**Kick-off: radio-controlled four-wheel rover with a robot arm**

Hobbyists and school clubs ask us for a small rover that drives up to an object, picks it up and puts it down elsewhere. We want to offer one with a five-joint arm and a gripper. We will build 100 a year, to order. It is a middle-priced product: cost matters, but the arm has to work properly.

**What it must do**
- Hold 50 g anywhere in its reach, and grip objects up to 25 mm wide.
- Pick from the floor up to 300 mm ahead of the front wheels, and set down at either side.
- Stand on a level floor without tipping, however the loaded arm is stretched.
- Drive at 0.35 m/s or more, and climb a 1 in 6 ramp with the arm folded.
- Pass over things 20 mm high lying between its wheels.
- Run 45 minutes on a charge, at an average draw of 20 W.

**What it must fit**
- Customers own three-cell, 11.1 V, 2.2 Ah lithium polymer packs, usually 105 x 24 x 34 mm and at most 112 x 28 x 38 mm. The pack comes out for charging without disturbing anything else.
- Folded, with its aerial, it goes into a 350 x 290 x 210 mm box. Mass is at most 2.5 kg.
- The 2.4 GHz hand controller is a separate project.

**Use and care**
- Indoor floors and dry paving, 5 to 35 °C. No rain.
- A finger must reach the main switch with the arm folded.
- Customers load their own programs over USB without opening the rover.
- Any arm actuator can be replaced with hand tools and hobby-shop parts.

Processes and suppliers are open.

## Design

**1. What the load asks of the arm**

To grip the floor 300 mm ahead of the wheels, the arm must reach about 400 mm from its shoulder. I choose links of 196 mm (shoulder to elbow), 137 mm (elbow to wrist) and about 125 mm (wrist to grip point), 458 mm in all. The worst case is the arm level with 50 g in the fingers. I estimate the upper arm at 130 g, the forearm with its servos at 140 g and the hand at 80 g.

- Shoulder: 9.81 x (0.13 x 0.10 + 0.14 x 0.25 + 0.08 x 0.39 + 0.05 x 0.46) = 1.00 N m.
- Elbow: about 0.36 N m by the same sum.
- Wrist pitch: 9.81 x (0.08 x 0.06 + 0.05 x 0.125) = 0.108 N m.

**2. Hobby servos, two of them at the shoulder**

Hobby-shop spares mean hobby servos. A standard 55 g servo stalls at 1.08 N m, and I rate it at half, 0.54 N m. One at the shoulder would work at 93% of stall. Two, facing each other through the cheeks of the turntable, give 1.08 N m rated. Their horns are screwed to both sides of the arm's root. The right horn locates the arm. The left one floats 0.5 mm on its spline, so the two cannot squeeze the arm between them.

One standard servo drives the elbow and one the turntable. Micro servos drive wrist pitch, wrist roll and gripper. The usual ones stall at 0.2 N m; rated at half, 0.10 N m, one would miss the 0.108 N m of wrist pitch by 8%, so that joint gets a stronger one of the same size, with 0.3 N m. A standard servo at the wrist would cover the 0.108 N m easily, but 40 g more at 0.33 m adds 0.13 N m to a shoulder with 0.08 N m to spare. The micro servo stays.

**3. Folding the arm into the box**

The arm folds back over the chassis, with the forearm forward on top of it. With the shoulder over the middle of the chassis, the elbow would end 212 mm behind it; with the wheels 140 mm ahead, that makes 352 mm, too long. I put the shoulder 60 mm ahead of the middle, and the elbow ends at 152 mm. Servos have no brakes, so the parked arm lies on a pad of the turntable and needs no power.

The switch sits in the rear deck under the folded arm. A hollow in the arm's underside, 8.5 mm high, raises the room above the switch's rim from about 10 to 18 mm. It opens to the right, where no leads lie on the deck; on the left, the shoulder leads' plugs would leave a finger only 14 mm or so.

**4. A turntable that does not hang on a servo shaft**

Stretched out, arm and load tilt the turntable with about 1.1 N m. A 5.9 mm servo spline should not carry that. A 50 x 65 x 7 mm ball bearing does: across its ball circle of some 57 mm the tilt is a pair of 20 N forces. A screwed ring clamps the outer race to the deck, and a hub clamps the inner race to the turntable. The servo below passes torque only, and its window in the deck is 1.1 mm longer than its case, so it centres on its horn before it is tightened.

**5. Two driven wheels**

Two 12 V gearmotors lie end to end across the tail. Behind the driver they get about 8.8 V, so 100 rpm becomes 73 rpm; with 110 mm wheels that is 0.42 m/s. On the 1 in 6 ramp, 2.5 kg needs 4 N, or 0.11 N m a wheel, against 0.35 N m rated. Four motors would steer better, but cost two more motors and a second driver, and take the room of the nose.

The price is steering. The rover turns by driving its sides differently and dragging the front tyres sideways. With a 170 mm wheelbase and a 207 mm track, it turns on the spot only if 170 / (170 + 103.5) = 62% of the weight is on the rear. It has about half there, so it cannot. It turns in arcs, with the front tyres creeping sideways, and how tight these are is to be tested.

Wheel size follows from the belly. The lowest screw heads are 25.7 mm above the floor; 90 mm wheels would leave 15.7 mm.

Each front wheel runs on two 608 bearings on an M8 bolt. The rear ones hang on the gearmotors' own shafts, with the wheel's middle 27.5 mm beyond the gearbox boss. That is cheap, and it loads the bush.

**6. A gripper that stays parallel**

One pinion drives a geared crank, which meshes with its twin. Guide links keep the fingers parallel. They open to 2 x (18.8 + 19 sin 67° − 21) = 30.6 mm. Holding 50 g between two faces at a friction of 0.25 needs 1 N a finger. The controller reads the servo's current through a shunt and stops closing at 0.25 A, which I estimate at 1.25 N a finger.

**7. Power and leads**

With everything stalled, the servos take 4 x 2.5 + 2 x 0.7 + 1.1 = 12.5 A at 6 V, so the regulator is a 15 A one. The 1.1 A, for wrist pitch, is an estimate in proportion to the torque. A 10 A fuse guards the pack. With both wheel motors stalled too, about 10.2 A pass through it and the switch, which is also rated at 10 A. The fuse won't stop these 2% too much, so a switch with a higher rating must go in, and its heating is to be tested. A carrier board on the controller gives each servo a resettable fuse and a keyed socket.

The pack is strapped to its own door in the belly. The boards stand on the belly plate, with slots under the two that get warm. Arm leads run outside, tied to printed eyes with a short loop at each joint, so that no slack reaches a tyre. They enter through a hole behind the turntable. Each has 190 mm or more of lead below, so the deck can be laid aside while it is plugged in.

**8. Making 100 a year**

- **Structure, links, rims (22 shapes):** printed in PLA. At this volume, 22 moulds make no sense. Links are printed lying down, so that layers run along them.
- **Bearing ring and hub:** printed with stock, then cut to H7 and h7, because a print alone is not round enough for a thin bearing.
- **Bearing seats, pin bores, link eyes:** reamed or drilled.
- **Tyre halves:** moulded in TPU. One shape serves 800 times a year, which carries one tool.
- **Carrier board:** FR4.
- **Bought:** servos, gearmotors, bearings, couplers, standoffs, controller, motor driver, regulator, radio, aerial, switch, lamps, screws.

**9. Assembly**

1. Lamps, motors, couplers, wheels and aerial jack into the tub.
2. Boards on the belly plate; plate into the tub from below.
3. Switch, bearing, hub, turntable and base servo onto the deck.
4. Upper arm between the cheeks, then the shoulder servos from outside.
5. Hand, wrist fork and forearm as one unit; lower it over the elbow and fit servo and pin.
6. Tie and plug in the leads, screw down the deck, fit the aerial.
7. Strap the pack to its door, plug it in, close two screws.

For service, the door frees the pack, six screws free the deck, and every arm servo comes out with a screwdriver, and side cutters for any cable ties: the turntable's and the elbow's once the deck is lifted, the right shoulder's once the left one is out, the roll servo once the wrist is off the forearm. These first two have leads that run unbroken to the carrier board, whose keyed XH sockets don't fit a hobby servo's plug. They must get extensions like the other five.

**10. Check against the brief**

- 50 g at full reach: elbow 0.36 of 0.54 N m, met. Shoulder 1.00 of 1.08 N m, a thin margin that rests on estimated masses and on two servos sharing the load evenly: to be tested. Wrist pitch 0.108 of 0.15 N m rated, met; a quarter more for the estimated masses makes 1.25 x 0.108 = 0.135 N m. This servo's current is to be tested against its fuse and the regulator. The roll servo's shaft also carries hand and load in bending: to be tested.
- Holding grip: to be tested. The fingers are rigid and have no pads.
- 25 mm objects: met, 30.6 mm.
- Floor 300 mm ahead: met, about 360 mm. Either side: met, ±90°.
- Tipping: met on estimated masses. Arm and load shift the centre of mass 50 mm sideways of 103 mm available, and at most 56 mm forwards of 85 mm.
- Speed: met, 0.42 m/s unloaded and 0.39 m/s at a low 10.5 V. With 0.85 N m at stall, only a drag of some 3 N, an eighth of the weight, would slow that to 0.35 m/s. Ramp: met on torque; tyre grip to be tested.
- 20 mm objects: met, 25.7 mm.
- 45 minutes: 15 of 24.4 Wh at 20 W; to be tested.
- Packs up to 112 x 28 x 38 mm, out through their own door: met.
- Box: met, 310 x 256 x 186 mm. Mass: 2.2 kg estimated, to be weighed.
- Switch: to be tested. From the right, a finger has 101 − 81 = 20 mm between the deck and the hollow's roof, but only 101 − 86 = 15 mm above the rocker's raised end until it presses that down; the 14 mm or so above the plugs on the left would be too little for many adult fingers.
- USB port in the left wall, 2.4 GHz radio: met. Replaceable servos: met for five, missed for elbow and turntable until they have their extensions.
- 35 °C: to be tested. PLA softens not far above 50 °C, so no hot cars.
- Price: not costed; parts, printing and the tyre tool are to be added up before release.

Weak spots I accept: wide turns and no seals. Two stay open. The load on the motor bushes is to be checked against the maker's limit; above it, the rear wheels need bearings of their own. An arm that sinks when power is cut can pinch a hand: it needs a spring at the shoulder, or the buyer must say whether a warning to park it first will do.

One I don't accept, so safety at a stall is **missed**: resettable fuses that open on a short but not surely on a stalled shoulder or wrist, where the servo can then overheat, burn a hand or start a fire. The carrier board must get an electronic cut-off for each servo that trips on a lasting stall, whatever program is loaded; its current and delay are to be worked out and tested, and a tripped joint lets the arm sink.

The model that follows doesn't have the cut-offs yet, and I won't release it without them.

design.py (build123d, millimetres) builds the pieces and their assembly, and ends with product, the parts list, where each made piece names the folder of its shop programs. Its other words: bodies: what moves as one, the first standing still; joins: how the copies of a body hold; joints: a tree, each at 0 in the pose drawn; stops: copies that meet at the end of a range; loops: pins that close a linkage; couples: gears, screws, belts and cables; rolls: how it runs on the floor; cables: drawn only; order: each copy with the way it comes from, and how far; show: about six seconds of the product at work; along: threaded on before the wire is fixed; in_place: wound, tied or threaded where it sits; yearly: how many are made in a year; spec: the ratings, loads, sizes and flows of such a product; drives: what moves each axis; tools: tool points with their payload; tolerances: datums, sizes and fits that matter, by piece. Part 1 of 4:

FILE: design.py
"""Radio-controlled four-wheel rover with a servo arm of five joints and a gripper, parked. x is forward, y to the left, z up."""
import math

from build123d import *


UP = (Align.CENTER, Align.CENTER, Align.MIN)
DOWN = (Align.CENTER, Align.CENTER, Align.MAX)
SIDES = (-1, 1)  # right, left

# Holes and fits in prints
M3_PILOT, M3_CLEAR = 2.5, 3.3
SMALL_PILOT = 1.7  # for 2 and 2.2 mm screws
M2_CLEAR, M2_HEAD_ROOM, M3_HEAD_ROOM = 2.4, 5, 6.5
HORN_PLAY, WINDOW_PLAY, RUN_GAP = 0.15, 0.25, 0.3
LEAD_IN, EASE = 0.5, 0.3  # chamfers at bores and at windows
PIN_PLAY, BEARING_GRIP, PUSH_FIT = 0.2, 0.07, 0.1  # play of the printed pins; interference of the 608 bearings; play of what is pushed in by hand
SEAT_RELIEF, BEARING_FLOAT = (22.6, 1), 1  # groove for the reamer at a seat's shoulder; room behind the outer bearing of a front wheel
INSERT_D, INSERT_L = 4, 5.7

# Wheels
WHEEL_R, WHEEL_W, WHEEL_Y, AXLE_X = 55, 49, 103.5, 85
CROWN = [(WHEEL_R, 0), (54.8, 8), (53.5, 15), (51, 20), (46, WHEEL_W / 2)]  # radius over the lugs, distance from the seam
LUGS, LUG_H, LUG_GAP, LUG_TWIST = 30, 2.6, 5.4, 12  # gap and twist in degrees
TYRE_WALL, TYRE_GRIP, TYRE_DRAFT = 1.7, 0.7, 0.5
RIM_R, DISH_R, DISH_DEPTH, HUB_DEPTH = 24.5, 19.8, 9, 16
RIM_POCKET, RIM_POCKET_DEPTH, SPOKE_W = (14.5, 21.5), 37, 3  # radii of the pockets between the spokes
RIM_KEYS, KEY_W, KEY_H, KEY_END = 4, 3, 1.2, 3
BEARING_D, BEARING_BORE, BEARING_W, BEARING_RACE, BEARING_SHOULDER = 22, 8, 7, 12.5, 19  # 608 bearing
AXLE_HOLE, AXLE_L, SPACER_D, SHORT_SPACER, LONG_SPACER, AXLE_WASHER = 8.4, 60, 12, 4, 15, 1.6
SPACER_WAY = 13  # keeps the long spacer in line for the bolt
COUPLER_AF, COUPLER_L, COUPLER_ROUND, COUPLER_Y, RIM_WEB = 12, 30, 12, 76.5, 3  # 12 mm wheel hexagon
SET_SCREW_AT, SET_SCREW_L, SET_SCREW_ROOM = 7, 4, (15, 9)

# 37 mm gear motor
GEARBOX_D, GEARBOX_L, CAN_D, CAN_L, SHAFT_OFF = 37, 24, 34.5, 30.8, 7
SHAFT_D, SHAFT_FLAT, SHAFT_L, FLAT_L, MOTOR_BOSS_D, MOTOR_BOSS_H, MOTOR_RING = 6, 5.5, 21, 12, 12, 6, 31
MOTOR_HOLES = [(MOTOR_RING / 2 * math.cos(math.radians(a)), MOTOR_RING / 2 * math.sin(math.radians(a)) - SHAFT_OFF) for a in (30, 150, 210, 330, 90, 270)]
MOTOR_THREAD_L, MOTOR_HOLE_DEPTH = 3, 4  # a screw that enters further than the thread jams the gears
MOTOR_SCREW_L, MOTOR_WASHER_D, MOTOR_WASHER_T = 8, 7, 0.5  # ISO 10644 screw with a captive washer
TAG_PITCH, TAG_L = 22, 6

# Chassis
NOSE_X, HALF_W, BELLY_Z, SEAM_Z, DECK_Z = 106, 75, 30.5, 79, 81
NOSE_HALF_H, BEVEL = 10.5, 40  # the upright band of nose and tail; the bevels' lean in degrees
WALL, SILL, FLOOR, LIP, LIP_L, DECK_T = 5, 8.6, 3, 2, 9.5, 3.4
HATCH_X, MOUTH_X, DECK_X = 87.2, 89.2, 94  # blunt ends of the sills, of the tub's rim and of the deck
DECK_SCREWS = [(x, s * 71.8) for x in (-86.5, 0, 86.5) for s in SIDES]
DECK_BOSS_R, DECK_BOSS_H = 4.4, 8.5
BELLY_SCREW_Y, BELLY_SCREW_UP = (-54, 0, 54), 4.8
LAMP_Y, LAMP_Z, LAMP_D = (-63.3, -54.3, 54.3, 63.3), 55.5, 5
AERIAL_HOLE, AERIAL_Z = 6.5, 56.5
SWITCH_X = -58
INNER_SEAT_DEPTH = HALF_W + AXLE_WASHER + SHORT_SPACER + BEARING_W - WHEEL_Y + WHEEL_W / 2  # of the front rims
OUTER_SEAT_DEPTH = WHEEL_W - INNER_SEAT_DEPTH - LONG_SPACER + BEARING_FLOAT
LEAD_HOLE_X, LEAD_HOLE, LEAD_EDGE = -36, (24, 12), 0.8  # under the parked arm
TIE_TAB, TIE_W, TIE_T, BUNDLE_T = (3, 11, 8), 2.5, 1, 4.4  # strain relief of the arm's leads
TIE_AT = (LEAD_HOLE_X + LEAD_HOLE[1] / 2 + 1, 0, DECK_Z - DECK_T - 3.5)
TIE_EYE, TIE_SLOT = (2, 7, 8), (1.6, 3.2)  # an eye's bar, and the tie's way behind it or through the deck
EYE_H, ARM_BUNDLE_D = TIE_EYE[0] + TIE_SLOT[0], 6
RIB_X, RIB_W, RIB_H = (10, 54), 3, 4
USB_PORT, USB_CORNER, USB_GROOVE = (14, 15), 3, 3  # in the left wall, for a USB-B plug
WALL_VENTS = ((28, 65), 7, 16)  # in the left wall: place, count and length

# Rod aerial on an RP-SMA bulkhead jack, 1/4-36 thread
SMA_D, SMA_PITCH, SMA_L, SMA_AF, SMA_HEX, SMA_TAIL, SMA_ENGAGED = 6.35, 0.706, 11, 8, 2, 5, 5
AERIAL_D, AERIAL_TIP_D, AERIAL_OUT, AERIAL_L, AERIAL_CAP, AERIAL_PIVOT = 10, 7.8, 28, 79, 11, 5
AERIAL_LEAN = 25  # degrees rearward, at the end of its elbow's travel: however it is swivelled, the rod stays behind the parked arm
AERIAL_STOWED, AERIAL_RAISED = 25, 75  # degrees up from the left

# Power switch
ROCKER_SWITCH_L = 21  # rim length, in front of the panel
ROCKER_SWITCH_W = 15  # rim width
ROCKER_SWITCH_RIM = 2  # rim thickness
ROCKER_SWITCH_CUT_L = 19.2  # cut-out length
ROCKER_SWITCH_CUT_W = 13  # cut-out width
ROCKER_SWITCH_PANEL_MIN = 0.8  # thinnest panel
ROCKER_SWITCH_PANEL_MAX = 2.5  # thickest panel
ROCKER_SWITCH_DEPTH = 12.5  # body depth behind the panel's front, without the tabs
ROCKER_SWITCH_TILT = 10  # tilt of the rocker to either side
ROCKER_SWITCH_TAB_W = 4.8  # width of the push-on tabs
ROCKER_SWITCH_TAB_L = 7.5  # length of the tabs
ROCKER_SWITCH_TABS = [[0, 0], [7, 0]]  # tabs' places, x and y

# Standard servo and its horns
BIG_L, BIG_W, BIG_EARS, EAR_T, BIG_UP, BIG_DOWN, BIG_AXIS = 40.4, 20, 54.5, 2.5, 10, 26.7, 10.1
BIG_COLLAR_D, BIG_COLLAR_H, BIG_SPLINE, BIG_TEETH, BIG_SPLINE_H = 13, 1.6, 5.9, 25, 3.8
BIG_MID = BIG_AXIS - BIG_L / 2
BIG_HOLES = [(BIG_MID + a * 49.5 / 2, b * 5) for a in SIDES for b in SIDES]
BIG_CASE_SCREWS = [(BIG_MID + a * 18.1, b * 7.6) for a in SIDES for b in SIDES]
BIG_EDGE, BIG_DIMPLE = 0.6, (2, 0.5)  # of the case's bottom
HORN_D, HORN_T, HORN_CAP, HORN_RING = 21, 2, 1.2, 15
HORN_FLOAT = 0.5  # end play on the spline of the two horns that have no centre screw
HORN_HUB = BIG_SPLINE + 2.4
BIG_TOP = BIG_UP + BIG_COLLAR_H + BIG_SPLINE_H + HORN_CAP
HORN_HOLES = [(HORN_RING / 2, 0), (-HORN_RING / 2, 0), (0, HORN_RING / 2), (0, -HORN_RING / 2)]
GROMMET = (2, 6.4, 3.2)
LEAD_UP, MICRO_LEAD_UP, WIRE = 4, 1.6, 1.3  # the leads leave this far above the cases' bottoms

# Micro servo and its arm horn
MICRO_L, MICRO_W, MICRO_EARS, MICRO_UP, MICRO_DOWN, MICRO_AXIS = 22.8, 12.2, 32.3, 6.8, 15.9, 6.1
MICRO_COLLAR_D, MICRO_COLLAR_H, MICRO_SPLINE, MICRO_TEETH, MICRO_SPLINE_H = 11.6, 4, 4.8, 21, 3
MICRO_MID = MICRO_AXIS - MICRO_L / 2
MICRO_HOLES = [(MICRO_MID + a * 27.8 / 2, 0) for a in SIDES]
MICRO_TOP = MICRO_UP + MICRO_COLLAR_H + MICRO_SPLINE_H + HORN_CAP
ARM_HORN_HUB, ARM_HORN_W, ARM_HORN_T, HORN_WEB = 7.2, 4.4, 1.5, 3
WRIST_HORN_L, PINION_HORN_L = 13, 7  # the arms are cut to these lengths
ARM_HORN_HOLE = (10, 0)

# Turntable
TABLE_X, TABLE_R, TABLE_T, TABLE_EDGE = 32, 57, 9, 3
RING_D, RING_T, RING_GAP = 111, 1.3, 0.5
TABLE_Z = DECK_Z + RING_T + RING_GAP
SLEW_BORE, SLEW_RACE, SLEW_D, SLEW_W, SLEW_SHOULDERS, SLEW_GRIP = 50, 55.2, 65, 7, (54, 61), 0.04  # 6810 ball bearing, lightly pressed
SLEW_LEDGE, SLEW_BOSS_D, COLLAR_H, RING_SCREW_CIRCLE, TABLE_GROOVE = 2.2, 86, 3, 78, 4.6
SKIRT_D, SKIRT_L, SKIRT_PLAY = 70, 4.6, 0.2  # of the ring, below the deck's top
CLAMP_GAP = (94, 0.1)  # under the ring's collar, so that its screws clamp the bearing
HUB_FLANGE, HUB_PILOT, HUB_SCREW_CIRCLE, HUB_SCREW_SEAT, HUMP_ROOM = 2, (20, 3), 39, 3.3, (28, 1.6)
HUB_Z, HUB_TOP, BASE_SERVO_Z = TABLE_Z - SLEW_W - HUB_FLANGE, HUB_FLANGE + SLEW_W - RUN_GAP, 62.9
HUB_HORN_SEAT = BASE_SERVO_Z + BIG_TOP + HORN_FLOAT - HUB_Z
ARM_REST, ARM_REST_X = (8, 14, 3), -76  # from the shoulder
SHOULDER_X, SHOULDER_Z = 28, 38.7  # from the turntable's origin
CHEEK_IN, CHEEK_OUT, CHEEK_REAR, CHEEK_FRONT, CHEEK_LEAN = 20, 29, -39, 40.5, 60
CHEEK_NOSE_R, CHEEK_BACK_R, CHEEK_EDGE, CHEEK_FLARES = 19.5, 22, 4.5, (7, 2.5)
CHEEK_EYE_AT, TABLE_EYE_AT = (-20, 15.5), (-45, 23.5)  # on the left cheek, from the shoulder, and behind its foot

# Upper arm, from the shoulder, with its lower edge level
ROOT_R, HEAD_R, ELBOW, HEEL_X, NOTCH = 26, 18, (-193, 36), -194, (-166, 9.3)
ARM_HALF, HEAD_HALF, ARM_EDGE = 16, 13.5, 5
ARM_POCKET, ARM_POCKET_DEPTH = [(-191, -3), (-186.5, -16.5), (-21, -16.5), (-21, 14.5)], 4
ARM_WALL, ARM_ROOM_X = 1.6, (-181, -14)  # the arm is a shell between these places
ARM_EYE_AT = [(-152, -8), (-90, -5)]  # in the left flank's recess
RECESS_BLEND = 0.8  # round the floors of the recessed flanks
SWITCH_WAY, SWITCH_WAY_END = (28, 11, 8.5), 10  # a finger's way to the switch, from the right: foot, roof and height
ELBOW_PIN_IN, PIN_FLAT, PIN_FLAT_L, PIN_SCREW_AT, PIN_SCREW_LEAN = 14.5, 0.75, 4, 8, 5
ELBOW_PIN_RIM = (9, 0.6)

# Forearm, from the elbow
FOREARM_L, TIP_R, FORK_HALF, FORK_SLOT, FORK_L, BEAM_X, FOREARM_EDGE = 137, 12, 26, 14.2, 28, 58.5, 5
BEAM_RIGHT, BEAM_LEFT = -10.5, 7.5
SLOT_END, SLOT_NOSE = 29.7, (23.5, 7)
BEAM_POCKET, BEAM_POCKET_RIM, BEAM_POCKET_DEPTH = (60.5, 118), 1.2, 3
FOREARM_TAPER = math.degrees(math.atan((HEAD_R - TIP_R) / FOREARM_L))
WRIST_PIN_D, WRIST_EYE_D, WRIST_PIN_L = 8, 8.1, 20
WRIST_PIN_IN, CROSS_SCREW_AT, CROSS_SCREW_SEAT = 9.5, 3.5, 6  # the screw's distance from the pin's end and axis

# Plug clip on the elbow servo
CLIP_WALL, CLIP_FROM, CLIP_RAIL, CLIP_RAIL_X, CLIP_RAIL_TOP = 1.2, 33, 3, (0, 22.5), 17
CLIP_PLAY, CLIP_FOOT = 0.2, 2
PLUG_L, PLUG_W, PLUG_T, PLUG_X = 18, 8, 2.8, 22
SERVO_PLUG_L, DECK_PLUG_AT = 14, (-46, 21)  # the shoulder leads' plugs lie on the deck
PLUG_TIE_X = (-45, -65)  # a tie holds each half of them down

# Wrist fork and hand, from the pitch axis
WRIST_RIGHT, WRIST_LEFT, WRIST_SIDE_L, WRIST_EDGE, WRIST_SLOT_END, WRIST_GAP = -20, 16.5, 23.5, 4, 14.5, 0.5
PALM_X, PALM_HALF, PALM_IN, PALM_PLATE, PALM_BLOCK, PALM_CORNER = 41, 23, 6.5, 3, 50, 2.5
PALM_RECESS = 1.4  # for the gripper servo's ears
PALM_REBATE, PALM_BOSS = 1, (4.2, 4)
WRIST_NOSE = PALM_X - MICRO_UP - MICRO_COLLAR_H - WRIST_GAP
PALM_FRONT = [(72, PALM_HALF), (85.5, 10)]
PALM_SCREWS = [(47, s * 19.9) for s in SIDES]
MODULE, TEETH, BACKLASH = 1.2, 13, 0.15
GEAR_CENTRES = MODULE * TEETH + 0.2
CRANK_PIVOT, GUIDE_PIVOT = (81, GEAR_CENTRES / 2), (69.5, 18.8)
PINION_AT = (CRANK_PIVOT[0] - math.sqrt(GEAR_CENTRES**2 - (CRANK_PIVOT[1] + MICRO_MID) ** 2), MICRO_MID)
PINION_T, PINION_WEB, PINION_TAIL, PINION_WALL = 5.8, 1.8, 100, 1.5  # the tail's direction in degrees
LINK_L, LINK_W, LINK_SLOT, LINK_GAP, FINGER_T, FINGER_W = 19, 7.2, 8.8, 6, 5.2, 8.2
LINK_HALF, LINK_SEAM = PALM_IN - RUN_GAP, (0.3, 0.4)
POST_D, POST_BORE, FINGER_POST_L, FINGER_EYE = 4.5, 4.6, 10, 9.6  # every pivot is a round M3 standoff, screwed from both ends
PALM_POST_SEAT, FINGER_POST_SEAT = 1, 0.6  # depths of the posts' counterbores
FINGER_FACE, FINGER_TIP, FINGER_POINT = 21, 51.3, 7.8  # from the guide link's pin
LINK_SHUT, LINK_OPEN = math.degrees(math.asin((FINGER_FACE - GUIDE_PIVOT[1]) / LINK_L)), 67  # the links' angles; shut, the fingers meet

ARM_TILT, FOREARM_TILT, HAND_TILT, HAND_ROLL, LINK_ANGLE = 1.3, 1.1, 2.5, 5, 43

# Electrics on the belly plate
TRAY_Z, BOSS_H, BOSS_D, PCB = BELLY_Z + FLOOR, 4, 6.5, 1.6
BOARD_Z = TRAY_Z + BOSS_H
BATTERY, BATTERY_ROOM, STRAP_W, STRAP_T = (105, 24, 34), (112, 28), 16, 1.2  # packs up to 112 x 28 x 38 fit
BAY_X, BAY_Y, GUARD = (-59.5, 78), -38.5, (2, 20)  # the opening reaches from BAY_Y to the right wall; a wall guards the boards
BATTERY_AT = (-1, (BAY_Y - HALF_W + WALL) / 2)
DOOR_T, DOOR_LAP, DOOR_STOP, DOOR_BOSS_D = 2.4, 3, (2.2, 8), 9
DOOR_SCREWS = [(x + s * DOOR_BOSS_D / 2, BATTERY_AT[1]) for x, s in zip(BAY_X, SIDES)]
XT60, XT60_AT, XT60_PITCH = (8.2, 24, 15.6), (62, -36), 7.2  # plug and socket together
BALANCE, BALANCE_AT = (5.8, 14, 12.4), (72, -38)
SOCKET_BLOCK, SOCKET_FLOOR = (22, 10, 14), 2
PROTECTION, PROTECTION_X = (54, 18), 28
MEGA, MEGA_AT = (101.6, 53.3), (-56, 66)  # Arduino Mega outline and headers, from its corner; it lies across, USB to the left
MEGA_HOLES, SHIELD_HOLES = [(13.97, 2.54), (66.04, 7.62)], [(66.04, 35.56), (96.52, 2.54)]
USB = (1.9, 38.1, 16.2, 12, 10.8)
PITCH, SOCKET_H, HEADER_H = 2.54, 8.5, 2.5
SHIELD_ROWS = [(27.94, 2.54, 8), (50.8, 2.54, 8), (73.66, 2.54, 8), (45.72, 50.8, 8), (18.8, 50.8, 10)]  # first pin and count
SHIELD_X, SHIELD_Y, SHIELD_CORNER, BOARD_HOLE = (13, 100.5), (-1.5, 55.5), 2, 3.2
SHIELD_Z = BOARD_Z + PCB + SOCKET_H + HEADER_H
# First pins of the shield's keyed sockets: AMASS XT30, JST VH and JST XH
BATTERY_SOCKET, XT30_PITCH, VH_PITCH, XH_PITCH = (95, 42.5), 5, 3.96, 2.5
REGULATOR_SOCKET, SWITCH_SOCKET, BRIDGE_SOCKET = (93.5, 33.8), (73, 33.8), (17.5, 35.5)
SERVO_HEADERS = [(37.42 + 7 * k, 14) for k in range(7)]  # pitch, roll, gripper, elbow, right and left shoulder, turntable
LAMP_HEADERS = [(17.5, 5.8 + 7 * k) for k in range(4)]
RADIO_HEADER, BRIDGE_HEADER = (23.96, 45.2), (45.5, 45.2)
BRIDGE, BRIDGE_AT = (43, 43), (29.5, 43)
BRIDGE_HOLES = [(a * 18.5, b * 18.5) for a in SIDES for b in SIDES]
REGULATOR, REGULATOR_AT = (29, 60), (71, 20)
REGULATOR_HOLES = [(a * 11, b * 26.5) for a in SIDES for b in SIDES]
VENT_W, VENT_PITCH, VENTS = 3, 6, [(BRIDGE_AT, 5, 40), (REGULATOR_AT, 4, 42)]  # place, count and length
RADIO, RADIO_AT, RADIO_SOCKET = (19, 26), (32, -21.5), (0, 15.5, 13.8)


def turned(point, degrees, about=(0, 0)):
    c, s = math.cos(math.radians(degrees)), math.sin(math.radians(degrees))
    return (about[0] + point[0] * c - point[1] * s, about[1] + point[0] * s + point[1] * c)


def facing(origin, z_dir, x_dir):
    return Plane(origin=origin, x_dir=x_dir, z_dir=z_dir).location


def flank(y):
    """The sketch plane at y, with x and z as its axes; it faces to the right."""
    return Plane.XZ.offset(-y)


def nearest(shapes, *points):
    return [shapes.sort_by_distance((*p, 0))[0] for p in points]


def tangent_point(point, centre, radius, hand):
    reach = math.dist(point, centre)
    toward = math.degrees(math.atan2(point[1] - centre[1], point[0] - centre[0]))
    return turned((radius, 0), toward + hand * math.degrees(math.acos(radius / reach)), centre)


def on_bevel(up, inward=0):
    """x and z of a point on the nose's lower bevel: so far up from the belly, so far under the skin."""
    corner = (NOSE_X - (WHEEL_R - NOSE_HALF_H - BELLY_Z) * math.tan(math.radians(BEVEL)), BELLY_Z)
    return turned((up, inward), 90 - BEVEL, corner)


def hull_side(top, wall=0, sill=0, bottom=BELLY_Z):
    """Side outline of the chassis, or of the room inside it."""
    lean, slant = math.tan(math.radians(BEVEL)), math.cos(math.radians(BEVEL))
    high = WHEEL_R + NOSE_HALF_H + (wall - wall / slant) / lean
    low = WHEEL_R - NOSE_HALF_H - (wall - sill / slant) / lean
    x = NOSE_X - wall
    front = [(x - (low - bottom) * lean, bottom), (x, low), (x, high), (x - (top - high) * lean, top)]
    return front + [(-a, b) for a, b in reversed(front)]


def bevelled_section(right, left, half, edge):
    return [(right + edge, -half), (left - edge, -half), (left, edge - half), (left, half - edge),
            (left - edge, half), (right + edge, half), (right, half - edge), (right, edge - half)]


def spline_outline(diameter, teeth):
    return [turned((diameter / 2 - 0.25 * (k % 2), 0), 180 * k / teeth) for k in range(2 * teeth)]


def drill_at(places, diameter, depth, lead_in=0):
    """Cuts holes from each place along its -z."""
    with Locations(*places):
        Cylinder(diameter / 2, depth, align=DOWN, mode=Mode.SUBTRACT)
        if lead_in:
            Cone(diameter / 2, diameter / 2 + lead_in, lead_in, align=DOWN, mode=Mode.SUBTRACT)


# Where the links stand
BASE = Pos(TABLE_X, 0, TABLE_Z)
UPPER = BASE * Pos(SHOULDER_X, 0, SHOULDER_Z) * Rot(0, -ARM_TILT, 0)
FORE = UPPER * Pos(ELBOW[0], 0, ELBOW[1]) * Rot(0, ARM_TILT - FOREARM_TILT, 0)
WRIST = FORE * Pos(FOREARM_L, 0, 0) * Rot(0, FOREARM_TILT - HAND_TILT, 0)
HAND = WRIST * Rot(HAND_ROLL, 0, 0)

# Servos, each in the frame of the link that carries its case; horns, in that of the link that they are fast to
BASE_SERVO = Pos(TABLE_X, 0, BASE_SERVO_Z)
SHOULDER_SERVOS = [facing((SHOULDER_X, s * (CHEEK_OUT + EAR_T), SHOULDER_Z), (0, -s, 0), (1, 0, 0)) for s in SIDES]
SHOULDER_SHAFTS = [facing((0, s * (CHEEK_OUT + EAR_T), 0), (0, -s, 0), (-s, 0, 0)) for s in SIDES]
SHOULDER_HORNS = [SHOULDER_SHAFTS[0], SHOULDER_SHAFTS[1] * Pos(0, 0, HORN_FLOAT)]  # the right one locates the arm
ELBOW_SERVO = facing((0, FORK_HALF + EAR_T, 0), (0, -1, 0), (-1, 0, 0))
ELBOW_SEAT = facing((0, -FORK_HALF, 0), (0, -1, 0), (1, 0, 0))
ELBOW_PIN_SEAT = facing((ELBOW[0], -HEAD_HALF, ELBOW[1]), (0, -1, 0), (1, 0, 0)) * Rot(0, 0, PIN_SCREW_LEAN)
ELBOW_PIN_END = ELBOW_PIN_SEAT * Pos(0, 0, -ELBOW_PIN_IN)
ELBOW_HORN = Pos(ELBOW[0], 0, ELBOW[1]) * ELBOW_SERVO
PITCH_SERVO = facing((0, WRIST_LEFT + EAR_T, 0), (0, -1, 0), (-1, 0, 0))
WRIST_PIN_EYE = facing((0, WRIST_RIGHT, 0), (0, -1, 0), (1, 0, 0))
WRIST_PIN_END = Pos(FOREARM_L, BEAM_RIGHT + WRIST_PIN_IN, 0) * Rot(0, FOREARM_TAPER, 0) * Rot(90, 0, 0)
CROSS_SCREW, ELBOW_CROSS_SCREW = (facing((0, -CROSS_SCREW_SEAT, z), (0, -1, 0), (1, 0, 0)) for z in (CROSS_SCREW_AT, PIN_SCREW_AT))
PITCH_HORN = Pos(FOREARM_L, 0, 0) * PITCH_SERVO
ROLL_SERVO = facing((PALM_X, 0, 0), (-1, 0, 0), (0, 1, 0))
ROLL_HORN = ROLL_SERVO * Rot(0, 0, 180)
GRIP_SERVO = facing((*PINION_AT, PALM_IN + PALM_PLATE - PALM_RECESS + EAR_T), (0, 0, -1), (0, -1, 0))
MOTORS = [facing((-AXLE_X, s * (HALF_W - WALL), WHEEL_R), (0, s, 0), (0, 0, -s)) for s in SIDES]
BELLY_SCREWS = [facing((e * on_bevel(BELLY_SCREW_UP)[0], y, on_bevel(BELLY_SCREW_UP)[1]),
                       (e * math.cos(math.radians(BEVEL)), 0, -math.sin(math.radians(BEVEL))), (0, 1, 0)) for e in SIDES for y in BELLY_SCREW_Y]
LAMPS = [facing((NOSE_X - WALL - 1, y, LAMP_Z), (1, 0, 0), (0, 0, 1)) for y in LAMP_Y]
SWITCH = Pos(SWITCH_X, 0, DECK_Z) * Rot(0, 0, -90)
AERIAL_JACK = facing((WALL - SMA_HEX - NOSE_X, 0, AERIAL_Z), (-1, 0, 0), (0, 1, 0))
CONTROLLER = Pos(*MEGA_AT, BOARD_Z) * Rot(0, 0, -90)
BOARD_HOLES = [turned(hole, turn, at) for at, turn, holes in ((MEGA_AT, -90, MEGA_HOLES), (BRIDGE_AT, 0, BRIDGE_HOLES), (REGULATOR_AT, 0, REGULATOR_HOLES),
                                                              (MEGA_AT, -90, SHIELD_HOLES)) for hole in holes]
RING_SCREWS, HUB_SCREWS = ([turned((circle / 2, 0), 45 + 90 * k) for k in range(4)] for circle in (RING_SCREW_CIRCLE, HUB_SCREW_CIRCLE))
FLIP = Rot(180, 0, 0)
PINION_HORN = Pos(0, 0, PINION_WEB + MICRO_TOP) * Rot(0, 0, PINION_TAIL) * FLIP

# Cable ties, each from the face that the leads lie on: x outward, z along the leads
ARM_EYES = [facing((x, ARM_HALF - ARM_POCKET_DEPTH + EYE_H, z), (1, 0, 0), (0, 1, 0)) for x, z in ARM_EYE_AT]
TABLE_EYES = [facing((SHOULDER_X + CHEEK_EYE_AT[0], CHEEK_OUT + EYE_H, SHOULDER_Z + CHEEK_EYE_AT[1]), (1, 0, 0), (0, 1, 0)),
              facing((*TABLE_EYE_AT, TABLE_T + EYE_H), (-1, 0, 0), (0, 0, 1))]
PLUG_TIES = [facing((x, DECK_PLUG_AT[1], DECK_Z), (1, 0, 0), (0, 0, 1)) for x in PLUG_TIE_X]


def on_ears(servo, holes, z=EAR_T):
    return [servo * Pos(x, y, z) * FLIP for x, y in holes]


def cut_servo_seat(servo, length, width, mid, depth, holes, pilot, pilot_depth):
    """Window and pilot holes for a servo whose ears lie with their upper face on the piece."""
    with Locations(servo * Pos(mid, 0, EAR_T - 1)):
        Box(length + 2 * WINDOW_PLAY, width + 2 * WINDOW_PLAY, depth + 1, align=UP, mode=Mode.SUBTRACT)
    with Locations(servo * Pos(mid, 0, EAR_T) * Rot(90, 0, 0)):  # lead-in
        x, z = length / 2 + WINDOW_PLAY, width / 2 + WINDOW_PLAY
        Wedge(2 * (x + EASE), EASE, 2 * (z + EASE), EASE, EASE, 2 * x + EASE, 2 * z + EASE, align=(Align.CENTER, Align.MIN, Align.CENTER), mode=Mode.SUBTRACT)
    drill_at(on_ears(servo, holes), pilot, pilot_depth)


def cut_horn_seat(horn):
    """Pocket and pilot holes for a round horn."""
    with Locations(horn * Pos(0, 0, BIG_TOP)):
        Cylinder(HORN_D / 2 + HORN_PLAY, HORN_T + 1, align=DOWN, mode=Mode.SUBTRACT)
    with Locations(horn * Pos(0, 0, BIG_TOP - 0.8)):  # lead-in
        Cone(HORN_D / 2 + HORN_PLAY + 1, HORN_D / 2 + HORN_PLAY, 1, align=DOWN, mode=Mode.SUBTRACT)
    drill_at(on_ears(horn, HORN_HOLES, BIG_TOP), SMALL_PILOT, 5.7)


def add_tie_eyes(eyes, sunk):
    """Bridges behind which a cable tie passes; their feet reach so far into the piece."""
    behind = (Align.MAX, Align.CENTER, Align.CENTER)
    with Locations(*eyes):
        Box(EYE_H + sunk, *TIE_EYE[1:], align=behind)
        with Locations((-TIE_EYE[0], 0, 0)):
            Box(TIE_SLOT[0], TIE_EYE[1], TIE_SLOT[1], align=behind, mode=Mode.SUBTRACT)


def cut_bearing_seat(seat, depth):
    """Seat of a 608 bearing, with a groove at its shoulder into which the reamer runs out."""
    drill_at([seat], BEARING_D - BEARING_GRIP, depth, LEAD_IN)
    drill_at([seat * Pos(0, 0, SEAT_RELIEF[1] - depth)], *SEAT_RELIEF)


def cut_arm_horn_seat(horn, reach, arm=WRIST_HORN_L):
    """Keyed pocket for an arm horn, and the way for its screw, which clamps a web of the link."""
    with Locations(horn * Pos(0, 0, MICRO_TOP)):
        Cylinder(ARM_HORN_HUB / 2 + HORN_PLAY, 5, align=DOWN, mode=Mode.SUBTRACT)
        Box(arm + HORN_PLAY, ARM_HORN_W + 2 * HORN_PLAY, 5, align=(Align.MIN, Align.CENTER, Align.MAX), mode=Mode.SUBTRACT)
        Cylinder(M2_CLEAR / 2, HORN_WEB, align=UP, mode=Mode.SUBTRACT)
    with Locations(horn * Pos(0, 0, MICRO_TOP + HORN_WEB)):
        Cylinder(M2_HEAD_ROOM / 2, reach, align=UP, mode=Mode.SUBTRACT)


# Printed pieces

def make_chassis_tub():
    with BuildPart() as tub:
        with BuildSketch(Plane.XZ):
            Polygon(*hull_side(SEAM_Z), align=None)
        extrude(amount=HALF_W, both=True)
        with BuildSketch(Plane.XZ):
            Polygon(*hull_side(SEAM_Z + 1, WALL, SILL, BELLY_Z - 1), align=None)
            relief = TRAY_Z + RUN_GAP  # rebate for the belly plate and its lips
            rise = (relief - on_bevel(0, LIP)[1]) / math.cos(math.radians(BEVEL))
            front = [on_bevel(-2, -1), on_bevel(LIP_L + RUN_GAP, -1), on_bevel(LIP_L + RUN_GAP, LIP), on_bevel(rise, LIP)]
            Polygon(*front, *[(-x, z) for x, z in reversed(front)], align=None)
            Rectangle(2 * HATCH_X, 2 * WHEEL_R)
            with Locations((0, SEAM_Z)):
                Rectangle(2 * MOUTH_X, WALL)
        extrude(amount=HALF_W - WALL, both=True, mode=Mode.SUBTRACT)
        with BuildSketch(Plane.XY.offset(SEAM_Z)):
            with Locations(*DECK_SCREWS):
                Circle(DECK_BOSS_R)
            Rectangle(2 * NOSE_X, 2 * HALF_W - 1, mode=Mode.INTERSECT)
        extrude(amount=-DECK_BOSS_H)
        drill_at([motor * Pos(0, -SHAFT_OFF, 0) for motor in MOTORS], GEARBOX_D + 2 * RUN_GAP, WALL)
        drill_at([(x, y, SEAM_Z) for x, y in DECK_SCREWS], M3_PILOT, 7)
        drill_at(BELLY_SCREWS, M3_PILOT, SILL + 0.2)
        drill_at([motor * FLIP for motor in MOTORS], MOTOR_BOSS_D + 0.4, WALL, LEAD_IN)
        drill_at([place for motor in MOTORS for place in on_ears(motor, MOTOR_HOLES[:4], 0)], M3_CLEAR + 0.2, WALL)
        drill_at([facing((AXLE_X, s * HALF_W, WHEEL_R), (0, s, 0), (1, 0, 0)) for s in SIDES], AXLE_HOLE, WALL, LEAD_IN)
        drill_at([lamp * Pos(0, 0, 1) * FLIP for lamp in LAMPS], LAMP_D + 0.2, WALL)
        drill_at([lamp * Pos(0, 0, 1) for lamp in LAMPS], LAMP_D + 1.4, WALL)
        drill_at([AERIAL_JACK * FLIP], AERIAL_HOLE, WALL, EASE)
        with BuildSketch(Plane(AERIAL_JACK)):  # keeps the aerial's jack from turning
            RegularPolygon(SMA_AF / 2 + HORN_PLAY, 6, major_radius=False, rotation=30)
        extrude(amount=-WALL, mode=Mode.SUBTRACT)
        usb = (MEGA_AT[0] + USB[1], BOARD_Z + PCB + USB[4] / 2)
        with BuildSketch(flank(HALF_W)) as ports:
            with Locations(usb):
                Rectangle(*USB_PORT)
            chamfer(ports.vertices(), USB_CORNER)
            with Locations(WALL_VENTS[0]):  # the H-bridge's warm air leaves here
                with GridLocations(VENT_PITCH, 0, WALL_VENTS[1], 1):
                    SlotOverall(WALL_VENTS[2], VENT_W, rotation=90)
        extrude(amount=WALL, mode=Mode.SUBTRACT)
        with Locations((usb[0], HALF_W - WALL, usb[1] + USB[4] / 2 + LEAD_IN)):  # the USB socket rises in this groove as the tray goes in
            Box(USB_PORT[0] + 2, 2 * USB_GROOVE, WHEEL_R, align=DOWN, mode=Mode.SUBTRACT)
    return tub.part


def make_belly_plate():
    """The tray of the electrics; its two lips lie in the lower bevels."""
    with BuildPart() as plate:
        with BuildSketch(Plane.XZ):
            rise = (TRAY_Z - on_bevel(0, LIP)[1]) / math.cos(math.radians(BEVEL))
            front = [on_bevel(0), on_bevel(LIP_L), on_bevel(LIP_L, LIP), on_bevel(rise, LIP)]
            Polygon(*front, *[(-x, z) for x, z in reversed(front)], align=None)
        extrude(amount=HALF_W - WALL - RUN_GAP, both=True)
        with BuildSketch(Plane.XY.offset(TRAY_Z)):
            with Locations(*BOARD_HOLES):
                Circle(BOSS_D / 2)
            with Locations(RADIO_AT):
                Rectangle(*RADIO, rotation=90)
            with Locations(*DOOR_SCREWS):
                Circle(DOOR_BOSS_D / 2 - 0.1)
        extrude(amount=BOSS_H)
        with Locations((BAY_X[0], BAY_Y, TRAY_Z)):  # guard between battery and boards
            Box(BAY_X[1] - BAY_X[0] - SOCKET_BLOCK[0], *GUARD, align=Align.MIN)
        with Locations((BAY_X[1], BAY_Y, TRAY_Z)):  # block for the battery's two sockets
            Box(*SOCKET_BLOCK, align=(Align.MAX, Align.MIN, Align.MIN))
        for (width, length, height), place in ((XT60, XT60_AT), (BALANCE, BALANCE_AT)):
            with Locations((*place, TRAY_Z + SOCKET_FLOOR)):
                Box(width + 2 * PUSH_FIT, length + 2 * SOCKET_BLOCK[1], height, align=UP, mode=Mode.SUBTRACT)
        with Locations((BAY_X[0], BAY_Y, TRAY_Z)):  # the battery's opening
            Box(BAY_X[1] - BAY_X[0], HALF_W, FLOOR, align=(Align.MIN, Align.MAX, Align.MAX), mode=Mode.SUBTRACT)
        with BuildSketch(Plane.XY.offset(TRAY_Z)):  # air comes in under the heat sinks
            for place, count, length in VENTS:
                with Locations(place):
                    with GridLocations(VENT_PITCH, 0, count, 1):
                        SlotOverall(length, VENT_W, rotation=90)
        extrude(amount=-FLOOR, mode=Mode.SUBTRACT)
        drill_at([(x, y, BOARD_Z) for x, y in BOARD_HOLES], M3_PILOT, BOSS_H + FLOOR)
        drill_at([Pos(x, y, BELLY_Z) * FLIP for x, y in DOOR_SCREWS], INSERT_D, BOSS_H + FLOOR, EASE)
        drill_at(BELLY_SCREWS, M3_CLEAR + 0.2, LIP + 0.2)
    return plate.part


def make_battery_door():
    """The battery is strapped to it, and comes out with it. Its two stops pilot it in the opening."""
    opening = BAY_Y + HALF_W - WALL
    with BuildPart() as door:
        with BuildSketch():
            with Locations((sum(BAY_X) / 2, 0)):
                RectangleRounded(BAY_X[1] - BAY_X[0] + 2 * DOOR_BOSS_D, opening + 2 * DOOR_LAP, 4)
            with Locations(*[(x, 0) for x, _ in DOOR_SCREWS]):
                Circle((M3_CLEAR + 0.2) / 2, mode=Mode.SUBTRACT)
            with Locations(*[(BATTERY_AT[0], s * (BATTERY[1] + BATTERY_ROOM[1] + 2 * STRAP_T) / 4) for s in SIDES]):  # slots for the strap
                Rectangle(STRAP_W + 1, (BATTERY_ROOM[1] - BATTERY[1]) / 2 + STRAP_T + 2 * PUSH_FIT, mode=Mode.SUBTRACT)
        extrude(amount=-DOOR_T)
        with Locations(*[(BATTERY_AT[0] + s * (BATTERY_ROOM[0] + DOOR_STOP[0]) / 2, 0) for s in SIDES]):
            Box(DOOR_STOP[0], opening - 2 * RUN_GAP, DOOR_STOP[1], align=UP)
        chamfer(door.edges().group_by(Axis.Z)[-1], 0.7)
        chamfer(door.faces().sort_by(Axis.Z)[0].outer_wire().edges(), LEAD_IN)
    return door.part


def make_deck():
    under, housing = DECK_Z - DECK_T, TABLE_Z - SLEW_W - SLEW_LEDGE
    with BuildPart() as deck:
        with BuildSketch(Plane.XZ):
            Polygon(*hull_side(DECK_Z), align=None)
            Rectangle(2 * DECK_X, 2 * DECK_Z, mode=Mode.INTERSECT)
        extrude(amount=HALF_W, both=True)
        split(bisect_by=Plane.XY.offset(SEAM_Z))
        with BuildSketch(Plane.XY.offset(SEAM_Z)):  # spigot that sets the deck in the tub
            Rectangle(2 * (MOUTH_X - RUN_GAP), 2 * (HALF_W - WALL - RUN_GAP))
            with Locations(*DECK_SCREWS):
                Circle(DECK_BOSS_R + 2 * RUN_GAP, mode=Mode.SUBTRACT)
        extrude(amount=under - SEAM_Z, taper=10)
        with Locations(*[(x, 0, under) for x in RIB_X]):
            Box(RIB_W, 2 * (HALF_W - WALL - 2), RIB_H, align=DOWN)
        with Locations((TABLE_X, 0, under)):  # the turntable's bearing stands on a ledge in this boss
            Cylinder(SLEW_BOSS_D / 2, under - housing, align=DOWN)
        with Locations(BASE_SERVO * Pos(0, 0, EAR_T)):  # bar for the base servo's ears
            Box(SLEW_BOSS_D - 3, BIG_W, housing - BASE_SERVO_Z - EAR_T, align=UP)
        # The window is long, so that the servo centres on its horn before its screws are tightened.
        cut_servo_seat(BASE_SERVO, BIG_L + 2 * RUN_GAP, BIG_W, BIG_MID, BIG_UP - EAR_T + 0.6, BIG_HOLES, M3_PILOT, 8.2)
        drill_at([(TABLE_X, 0, DECK_Z)], SKIRT_D + 2 * SKIRT_PLAY, DECK_Z - TABLE_Z + SLEW_W, LEAD_IN)
        drill_at([(TABLE_X, 0, DECK_Z)], SLEW_SHOULDERS[1], DECK_Z - HUB_Z + 2 * RUN_GAP)
        drill_at([(TABLE_X + x, y, DECK_Z) for x, y in RING_SCREWS], M3_PILOT, DECK_Z - housing)
        drill_at([(x, y, DECK_Z) for x, y in DECK_SCREWS], M3_CLEAR + 0.2, DECK_T)
        with BuildSketch(Plane.XY.offset(DECK_Z)):
            with Locations((LEAD_HOLE_X, 0)):
                SlotOverall(*LEAD_HOLE, rotation=90)
        extrude(amount=-DECK_T, mode=Mode.SUBTRACT)
        chamfer(deck.edges(Select.LAST).filter_by(Plane.XY), LEAD_EDGE)
        with BuildSketch(Plane.YZ.offset(TIE_AT[0])):  # tab for the cable tie, flared so that the tie stays on
            thick, wide, high = TIE_TAB
            left = [(wide / 2, under), (wide / 2, under - high + 3), (wide / 2 + 1.5, under - high + 1), (wide / 2 + 1.5, under - high)]
            Polygon(*[(-y, z) for y, z in left], *reversed(left), align=None)
        extrude(amount=thick)
        with Locations(*[tie * Pos(0, s * (PLUG_W + TIE_SLOT[0]) / 2) for tie in PLUG_TIES for s in SIDES]):  # slots for the plugs' ties
            Box(2 * DECK_T, *TIE_SLOT, mode=Mode.SUBTRACT)
        with BuildSketch(Plane.XY.offset(DECK_Z)):
            with Locations((SWITCH_X, 0)):
                Rectangle(ROCKER_SWITCH_CUT_W, ROCKER_SWITCH_CUT_L + 0.2)
        extrude(amount=-DECK_T, mode=Mode.SUBTRACT)
        with Locations(SWITCH * Pos(0, 0, SEAM_Z - DECK_Z)):  # thinned for the switch's catches
            Box(ROCKER_SWITCH_CUT_L + 5, ROCKER_SWITCH_CUT_W + 2, DECK_T, align=DOWN, mode=Mode.SUBTRACT)
    return deck.part


def make_turntable_ring():
    """The bearing's housing. Its lip clamps the outer ring on the deck's ledge, and its brim keeps grit from under the turntable."""
    with BuildPart() as ring:
        Cylinder(RING_D / 2, RING_T, align=UP)
        Cylinder(SLEW_BOSS_D / 2, COLLAR_H, align=UP)
        drill_at([FLIP], *CLAMP_GAP)
        with Locations((0, 0, -SKIRT_L)):
            Cylinder(SKIRT_D / 2, SKIRT_L + COLLAR_H, align=UP)
        drill_at([Pos(0, 0, -SKIRT_L) * FLIP], SLEW_D - SLEW_GRIP, SKIRT_L + TABLE_Z - DECK_Z, LEAD_IN)  # bored, H7
        drill_at([FLIP], SLEW_SHOULDERS[1], COLLAR_H)
        drill_at([(x, y, COLLAR_H) for x, y in RING_SCREWS], M3_CLEAR + 0.2, COLLAR_H)
    return ring.part


def make_turntable_hub():
    """Clamps the bearing's inner ring to the turntable. The base servo's round horn is screwed into it, true to the bearing's seat."""
    height = HUB_TOP + HUB_PILOT[1]
    with BuildPart() as hub:
        Cylinder((SLEW_BORE + SLEW_GRIP) / 2, HUB_TOP, align=UP)  # turned, h7
        chamfer(hub.edges().group_by(Axis.Z)[-1], LEAD_IN)
        Cylinder((HUB_PILOT[0] - PUSH_FIT) / 2, height, align=UP)
        chamfer(hub.edges().group_by(Axis.Z)[-1], LEAD_IN)
        Cylinder(SLEW_SHOULDERS[0] / 2, HUB_FLANGE, align=UP)
        drill_at([FLIP], *HUMP_ROOM)
        drill_at([Pos(0, 0, HUMP_ROOM[1]) * FLIP], HORN_D + PUSH_FIT, HUB_HORN_SEAT - HUMP_ROOM[1], LEAD_IN)
        drill_at(on_ears(Pos(), HORN_HOLES, 0), SMALL_PILOT, height)
        drill_at([FLIP], M3_HEAD_ROOM, height)
        drill_at(on_ears(Pos(), HUB_SCREWS, 0), M3_HEAD_ROOM, HUB_SCREW_SEAT)
        drill_at(on_ears(Pos(), HUB_SCREWS, 0), M3_CLEAR + 0.2, HUB_TOP)
    return hub.part


def make_turntable():
    top = SHOULDER_Z + CHEEK_NOSE_R
    lean = (top - TABLE_T) / math.tan(math.radians(CHEEK_LEAN))
    corners = [(CHEEK_REAR, TABLE_T), (CHEEK_FRONT, TABLE_T), (CHEEK_FRONT + lean, top), (CHEEK_REAR + lean, top)]
    with BuildPart() as cheek:
        with BuildSketch(flank(-CHEEK_IN)) as side:
            Polygon(*corners, align=None)
            fillet(nearest(side.vertices(), corners[2]), CHEEK_NOSE_R)
            fillet(nearest(side.vertices(), corners[3]), CHEEK_BACK_R)
        extrude(amount=CHEEK_OUT - CHEEK_IN)
        chamfer(cheek.faces().sort_by(Axis.Y)[-1].edges().sort_by(Axis.Z)[1:], CHEEK_EDGE)
        with BuildSketch(flank(-CHEEK_IN - CHEEK_EDGE)) as foot:  # the cheek flares into the platform
            Polygon((CHEEK_REAR - 6, TABLE_T - 1), (CHEEK_FRONT + 5, TABLE_T - 1), (CHEEK_FRONT + 5, TABLE_T), corners[1],
                    turned((10, 0), CHEEK_LEAN, corners[1]), turned((10, 0), CHEEK_LEAN, corners[0]), corners[0], (CHEEK_REAR - 6, TABLE_T), align=None)
            for corner, radius in zip(corners, CHEEK_FLARES):
                fillet(nearest(foot.vertices(), corner), radius)
        extrude(amount=CHEEK_OUT - CHEEK_IN - CHEEK_EDGE)
    with BuildPart() as table:
        Cylinder(TABLE_R, TABLE_T, align=UP)
        chamfer(table.edges().group_by(Axis.Z)[-1], TABLE_EDGE)
        add(cheek.part)
        mirror(cheek.part, about=Plane.XZ)
        for servo in SHOULDER_SERVOS:
            cut_servo_seat(servo, BIG_L, BIG_W, BIG_MID, CHEEK_OUT - CHEEK_IN, BIG_HOLES, M3_PILOT, CHEEK_OUT - CHEEK_IN)
        drill_at(on_ears(SHOULDER_SERVOS[1], [(0, 0)]), HORN_D + 2 * RUN_GAP, CHEEK_OUT - CHEEK_IN)  # way in for the left horn
        add_tie_eyes(TABLE_EYES, TABLE_EDGE)
        with Locations(Pos(SHOULDER_X, 0, SHOULDER_Z) * Rot(0, -ARM_TILT, 0) * Pos(ARM_REST_X, 0, -ROOT_R)):  # the parked arm lies on this pad
            Box(*ARM_REST, align=DOWN)
        with BuildSketch():  # groove for the ring's collar and screws
            Circle(SLEW_BOSS_D / 2 + 2 * RING_GAP)
            Circle(SLEW_SHOULDERS[0] / 2, mode=Mode.SUBTRACT)
        extrude(amount=TABLE_GROOVE, mode=Mode.SUBTRACT)
        drill_at([FLIP], HUB_PILOT[0] + PUSH_FIT, TABLE_GROOVE, LEAD_IN)
        drill_at(on_ears(Pos(), HUB_SCREWS, 0), M3_PILOT, 7.2)
    return table.part


def switch_way(end=SWITCH_WAY_END, grown=0):
    """The hollow in the upper arm's underside over the power switch."""
    foot, roof, height = SWITCH_WAY
    with BuildPart() as hollow:
        with BuildSketch(flank(end)):
            with Locations((SWITCH_X - TABLE_X - SHOULDER_X, -ROOT_R)):
                Polygon((-foot / 2, 0), (foot / 2, 0), (roof / 2, height), (-roof / 2, height), align=None)
            if grown:
                offset(amount=grown, kind=Kind.INTERSECTION)
        extrude(amount=end + ARM_HALF)
    return hollow.part


def arm_room(crest):
    """The room inside the upper arm, between its recessed flanks, under a gable that prints without support."""
    waist = ARM_HALF - ARM_POCKET_DEPTH
    with BuildPart() as room:
        for x in ARM_ROOM_X:
            top = NOTCH[1] + (crest[1] - NOTCH[1]) * (x - NOTCH[0]) / (crest[0] - NOTCH[0])
            left = [(waist - 1, -ROOT_R), (waist, 1 - ROOT_R), (waist, top - waist)]
            with BuildSketch(Plane.YZ.offset(x)):
                Polygon(*left, (0, top), *[(-y, z) for y, z in reversed(left)], align=None)
                offset(amount=-ARM_WALL, kind=Kind.INTERSECTION)
        loft(ruled=True)
        add(switch_way(ARM_HALF, ARM_WALL), mode=Mode.SUBTRACT)
    return room.part

def make_upper_arm():
    heel = (HEEL_X, -ROOT_R)
    back, throat, crest = tangent_point(heel, ELBOW, HEAD_R, -1), tangent_point(NOTCH, ELBOW, HEAD_R, 1), tangent_point(NOTCH, (0, 0), ROOT_R, -1)
    with BuildPart() as arm:
        with BuildSketch(Plane.XZ) as side:
            with BuildLine():
                Polyline(back, heel, (0, -ROOT_R))
                ThreePointArc((0, -ROOT_R), (ROOT_R, 0), crest)
                Polyline(crest, NOTCH, throat)
                ThreePointArc(throat, (ELBOW[0], ELBOW[1] + HEAD_R), back)
            make_face()
            fillet(nearest(side.vertices(), NOTCH), 1.5)
        extrude(amount=ARM_HALF, both=True)
        chamfer([edge for face in arm.faces().filter_by(Axis.Y) for edge in face.edges()], ARM_EDGE)
        for s in SIDES:
            with Locations((ELBOW[0], s * (HEAD_HALF + ARM_EDGE / 2), ELBOW[1] - HEAD_R - 0.7)):  # the head is thinner, for the forearm's fork
                Box(4 * HEAD_R, ARM_EDGE, 3 * HEAD_R, align=UP, mode=Mode.SUBTRACT)
            for depth, radii in ((0, (2.5, 12)), (ARM_POCKET_DEPTH, (1.5, 8))):  # recessed flank with sloping walls
                with BuildSketch(flank(s * (ARM_HALF - depth))) as recess:
                    Polygon(*ARM_POCKET, align=None)
                    if depth:
                        offset(amount=-depth, kind=Kind.INTERSECTION)
                    fillet(recess.vertices().sort_by(Axis.X)[:2], radii[0])
                    fillet(recess.vertices().sort_by(Axis.X)[-2:], radii[1])
            loft(ruled=True, mode=Mode.SUBTRACT)
            fillet(arm.faces(Select.LAST).filter_by(Axis.Y).sort_by(Axis.Y)[::s][0].edges(), RECESS_BLEND)
        add([arm_room(crest), switch_way()], mode=Mode.SUBTRACT)
        add_tie_eyes(ARM_EYES, ARM_WALL / 2)
        for horn in (*SHOULDER_HORNS, ELBOW_HORN):
            cut_horn_seat(horn)
        drill_at([horn * FLIP for horn in (SHOULDER_HORNS[0], ELBOW_HORN)], M3_HEAD_ROOM, 4 * ARM_HALF)  # ways for the horns' centre screws
        drill_at([ELBOW_PIN_SEAT], BEARING_BORE, ELBOW_PIN_IN, LEAD_IN)
        with Locations(ELBOW_PIN_END * Pos(BEARING_BORE / 2 - PIN_FLAT, 0)):  # clocks the pin for its cross screw
            Box(PIN_FLAT + 1, BEARING_BORE, PIN_FLAT_L - 0.5, align=(Align.MIN, Align.CENTER, Align.MIN))
        drill_at([ELBOW_PIN_END * ELBOW_CROSS_SCREW], M2_CLEAR, CROSS_SCREW_SEAT)
        drill_at([ELBOW_PIN_END * ELBOW_CROSS_SCREW * Pos(0, 0, -PUSH_FIT / 2) * FLIP], M2_HEAD_ROOM, ELBOW[1] + ROOT_R)
    return arm.part


def forearm_half(x):
    return HEAD_R - (HEAD_R - TIP_R) * x / FOREARM_L


def make_forearm():
    """Its back is level, and lies on the printer's bed."""
    stations = [(0, -FORK_HALF, FORK_HALF), (FORK_L, -FORK_HALF, FORK_HALF), (BEAM_X, BEAM_RIGHT, BEAM_LEFT), (FOREARM_L, BEAM_RIGHT, BEAM_LEFT)]
    with BuildPart() as arm:
        for x, right, left in stations:
            with BuildSketch(Plane.YZ.offset(x)):
                Polygon(*bevelled_section(right, left, forearm_half(x), FOREARM_EDGE), align=None)
        loft(ruled=True)
        for (x, right, left), way in ((stations[0], -1), (stations[-1], 1)):  # round ends
            with BuildSketch(Plane.YZ.offset(x)):
                Polygon((left, 0), *bevelled_section(right, left, forearm_half(x), FOREARM_EDGE)[3:7], (right, 0), align=None)
            revolve(axis=Axis((x, 0, 0), (0, way, 0)), revolution_arc=180)
        with Locations(ELBOW_SERVO * Pos(BIG_MID, 0, EAR_T)):  # pad under the servo's ears
            Box(BIG_EARS + 2, BIG_W, 9, align=UP)
        with BuildSketch(Plane.XZ):
            upper = [SLOT_NOSE, (SLOT_END, forearm_half(SLOT_END)), (SLOT_END, 2 * HEAD_R), (-2 * HEAD_R, 2 * HEAD_R)]
            Polygon(*upper, *[(x, -z) for x, z in reversed(upper)], align=None)
        extrude(amount=FORK_SLOT, both=True, mode=Mode.SUBTRACT)
        for y, way in ((BEAM_RIGHT, -1), (BEAM_LEFT, 1)):  # recessed flanks
            for depth in (0, BEAM_POCKET_DEPTH):
                with BuildSketch(flank(y - way * depth)) as recess:
                    upper = [(x, forearm_half(x) - FOREARM_EDGE - BEAM_POCKET_RIM - depth) for x in (BEAM_POCKET[1] - depth, BEAM_POCKET[0] + depth)]
                    Polygon(*upper, *[(x, -z) for x, z in reversed(upper)], align=None)
                    fillet(recess.vertices(), 1.2)
            loft(ruled=True, mode=Mode.SUBTRACT)
            fillet(arm.faces(Select.LAST).filter_by(Axis.Y).sort_by(Axis.Y)[::way][0].edges(), RECESS_BLEND)
        cut_servo_seat(ELBOW_SERVO, BIG_L, BIG_W, BIG_MID, FORK_HALF - FORK_SLOT, BIG_HOLES, M3_PILOT, 9.5)
        drill_at(on_ears(ELBOW_SERVO, [(0, 0)]), HORN_D + 2 * RUN_GAP, FORK_HALF - FORK_SLOT)  # way in for the horn
        cut_bearing_seat(ELBOW_SEAT, BEARING_W)
        drill_at([ELBOW_SEAT], BEARING_SHOULDER, FORK_HALF - FORK_SLOT)
        cut_arm_horn_seat(PITCH_HORN, BEAM_LEFT - BEAM_RIGHT)
        drill_at([WRIST_PIN_END * Pos(0, 0, WRIST_PIN_IN)], WRIST_PIN_D, WRIST_PIN_IN, LEAD_IN)
        drill_at([WRIST_PIN_END * CROSS_SCREW], M2_CLEAR, CROSS_SCREW_SEAT)
        drill_at([WRIST_PIN_END * CROSS_SCREW * FLIP], M2_HEAD_ROOM, TIP_R)
    with BuildPart() as level:
        with Locations(Rot(0, -FOREARM_TAPER, 0)):
            add(arm.part)
    return level.part


def make_elbow_pin():
    """Goes in after the centre screw of the elbow's horn. Held by a cross screw from the upper arm's underside."""
    length = ELBOW_PIN_IN + FORK_HALF - HEAD_HALF + RUN_GAP
    with BuildPart() as pin:
        Cylinder((BEARING_BORE - PIN_PLAY) / 2, length, align=UP)
        chamfer(pin.edges().group_by(Axis.Z)[0], LEAD_IN)
        with Locations((0, 0, length)):
            Cylinder(ELBOW_PIN_RIM[0] / 2, ELBOW_PIN_RIM[1], align=UP)
        with Locations((BEARING_BORE / 2 - PIN_FLAT - PIN_PLAY, 0)):
            Box(PIN_FLAT + 1, BEARING_BORE, PIN_FLAT_L, align=(Align.MIN, Align.CENTER, Align.MIN), mode=Mode.SUBTRACT)
        drill_at([ELBOW_CROSS_SCREW], SMALL_PILOT, 2 * CROSS_SCREW_SEAT)
    return pin.part


def make_wrist_pin():
    """Held by a cross screw from the forearm's underside."""
    with BuildPart() as pin:
        Cylinder((WRIST_PIN_D - PIN_PLAY) / 2, WRIST_PIN_L, align=UP)
        chamfer(pin.edges().filter_by(GeomType.CIRCLE), LEAD_IN)
        drill_at([CROSS_SCREW], SMALL_PILOT, 2 * CROSS_SCREW_SEAT)
    return pin.part


def make_plug_clip():
    """A saddle on the elbow servo, under the servo's two upper screws, with two rails for the wrist leads' plugs."""
    ears, room = FORK_HALF + EAR_T, (BIG_L + 2 * CLIP_PLAY, BIG_W / 2 + CLIP_PLAY)
    rails, top = (CLIP_FROM, CLIP_FROM + CLIP_RAIL + 3 * PLUG_T + 2 * CLIP_PLAY), room[1] + CLIP_WALL
    standing = (Align.CENTER, Align.MIN)
    with BuildPart() as clip:
        for length, height, depth in ((BIG_EARS + 2, BIG_W / 2, CLIP_FOOT), (room[0] + 2 * CLIP_WALL, top, rails[1] + CLIP_RAIL - ears)):  # feet, saddle
            with BuildSketch(flank(ears)) as outline:
                with Locations((-BIG_MID, 0)):
                    Rectangle(length, height, align=standing)
                    fillet(outline.vertices().group_by(Axis.Y)[-1], 1 + CLIP_WALL)
                    RectangleRounded(room[0], 2 * room[1], 1, mode=Mode.SUBTRACT)
            extrude(amount=-depth)
        drill_at(on_ears(ELBOW_SERVO, BIG_HOLES[::2], -CLIP_FOOT), M3_CLEAR, CLIP_FOOT)
        rear, front = CLIP_RAIL_X
        for y in rails:
            with BuildSketch(flank(y)) as rail:
                Polygon((rear - 3, top), (front + 3, top), (front, top + 2), (front, CLIP_RAIL_TOP), (rear, CLIP_RAIL_TOP), (rear, top + 2), align=None)
                fillet(rail.vertices().group_by(Axis.Y)[-1], 3)
            extrude(amount=-CLIP_RAIL)
    return clip.part


def make_wrist_fork():
    taper = WRIST_NOSE - WRIST_SIDE_L
    with BuildPart() as fork:
        for x, inset in ((0, 0), (WRIST_SIDE_L, 0), (WRIST_NOSE, taper)):
            with BuildSketch(Plane.YZ.offset(x)):
                Polygon(*bevelled_section(WRIST_RIGHT + inset, WRIST_LEFT - inset, TIP_R, WRIST_EDGE), align=None)
        loft(ruled=True)
        with BuildSketch(Plane.YZ):
            Polygon((WRIST_LEFT, 0), *bevelled_section(WRIST_RIGHT, WRIST_LEFT, TIP_R, WRIST_EDGE)[3:7], (WRIST_RIGHT, 0), align=None)
        revolve(axis=Axis((0, 0, 0), (0, -1, 0)), revolution_arc=180)
        with Locations(PITCH_SERVO * Pos(MICRO_MID, 0, EAR_T)):  # pad under the servo's ears
            Box(MICRO_EARS + 1, MICRO_W - 2, WRIST_EDGE + 1, align=UP)
        with BuildSketch() as slot:
            with Locations((WRIST_SLOT_END, (BEAM_RIGHT + BEAM_LEFT) / 2)):
                Rectangle(3 * TIP_R, BEAM_LEFT - BEAM_RIGHT + 2 * WRIST_GAP, align=(Align.MAX, Align.CENTER))
            fillet(slot.vertices(), 1.2)
        extrude(amount=TIP_R, both=True, mode=Mode.SUBTRACT)
        cut_servo_seat(PITCH_SERVO, MICRO_L, MICRO_W, MICRO_MID, WRIST_LEFT - BEAM_LEFT, MICRO_HOLES, SMALL_PILOT, 6.5)
        drill_at([WRIST_PIN_EYE], WRIST_EYE_D, BEAM_RIGHT - WRIST_RIGHT, 0.3)
        cut_arm_horn_seat(ROLL_HORN, WRIST_NOSE)
        drill_at(on_ears(ROLL_HORN, [ARM_HORN_HOLE], MICRO_TOP), SMALL_PILOT, 6.5)
    return fork.part


def palm_outline():
    left = [(PALM_X, PALM_HALF), *PALM_FRONT]
    with BuildSketch() as outline:
        Polygon(*[(x, -y) for x, y in left], *reversed(left), align=None)
        fillet(outline.vertices().sort_by(Axis.X)[-4:], 4.5)
        fillet(outline.vertices().sort_by(Axis.X)[:2], PALM_CORNER)
    return outline.sketch


PIVOTS = [(x, s * y) for x, y in (CRANK_PIVOT, GUIDE_PIVOT) for s in SIDES]
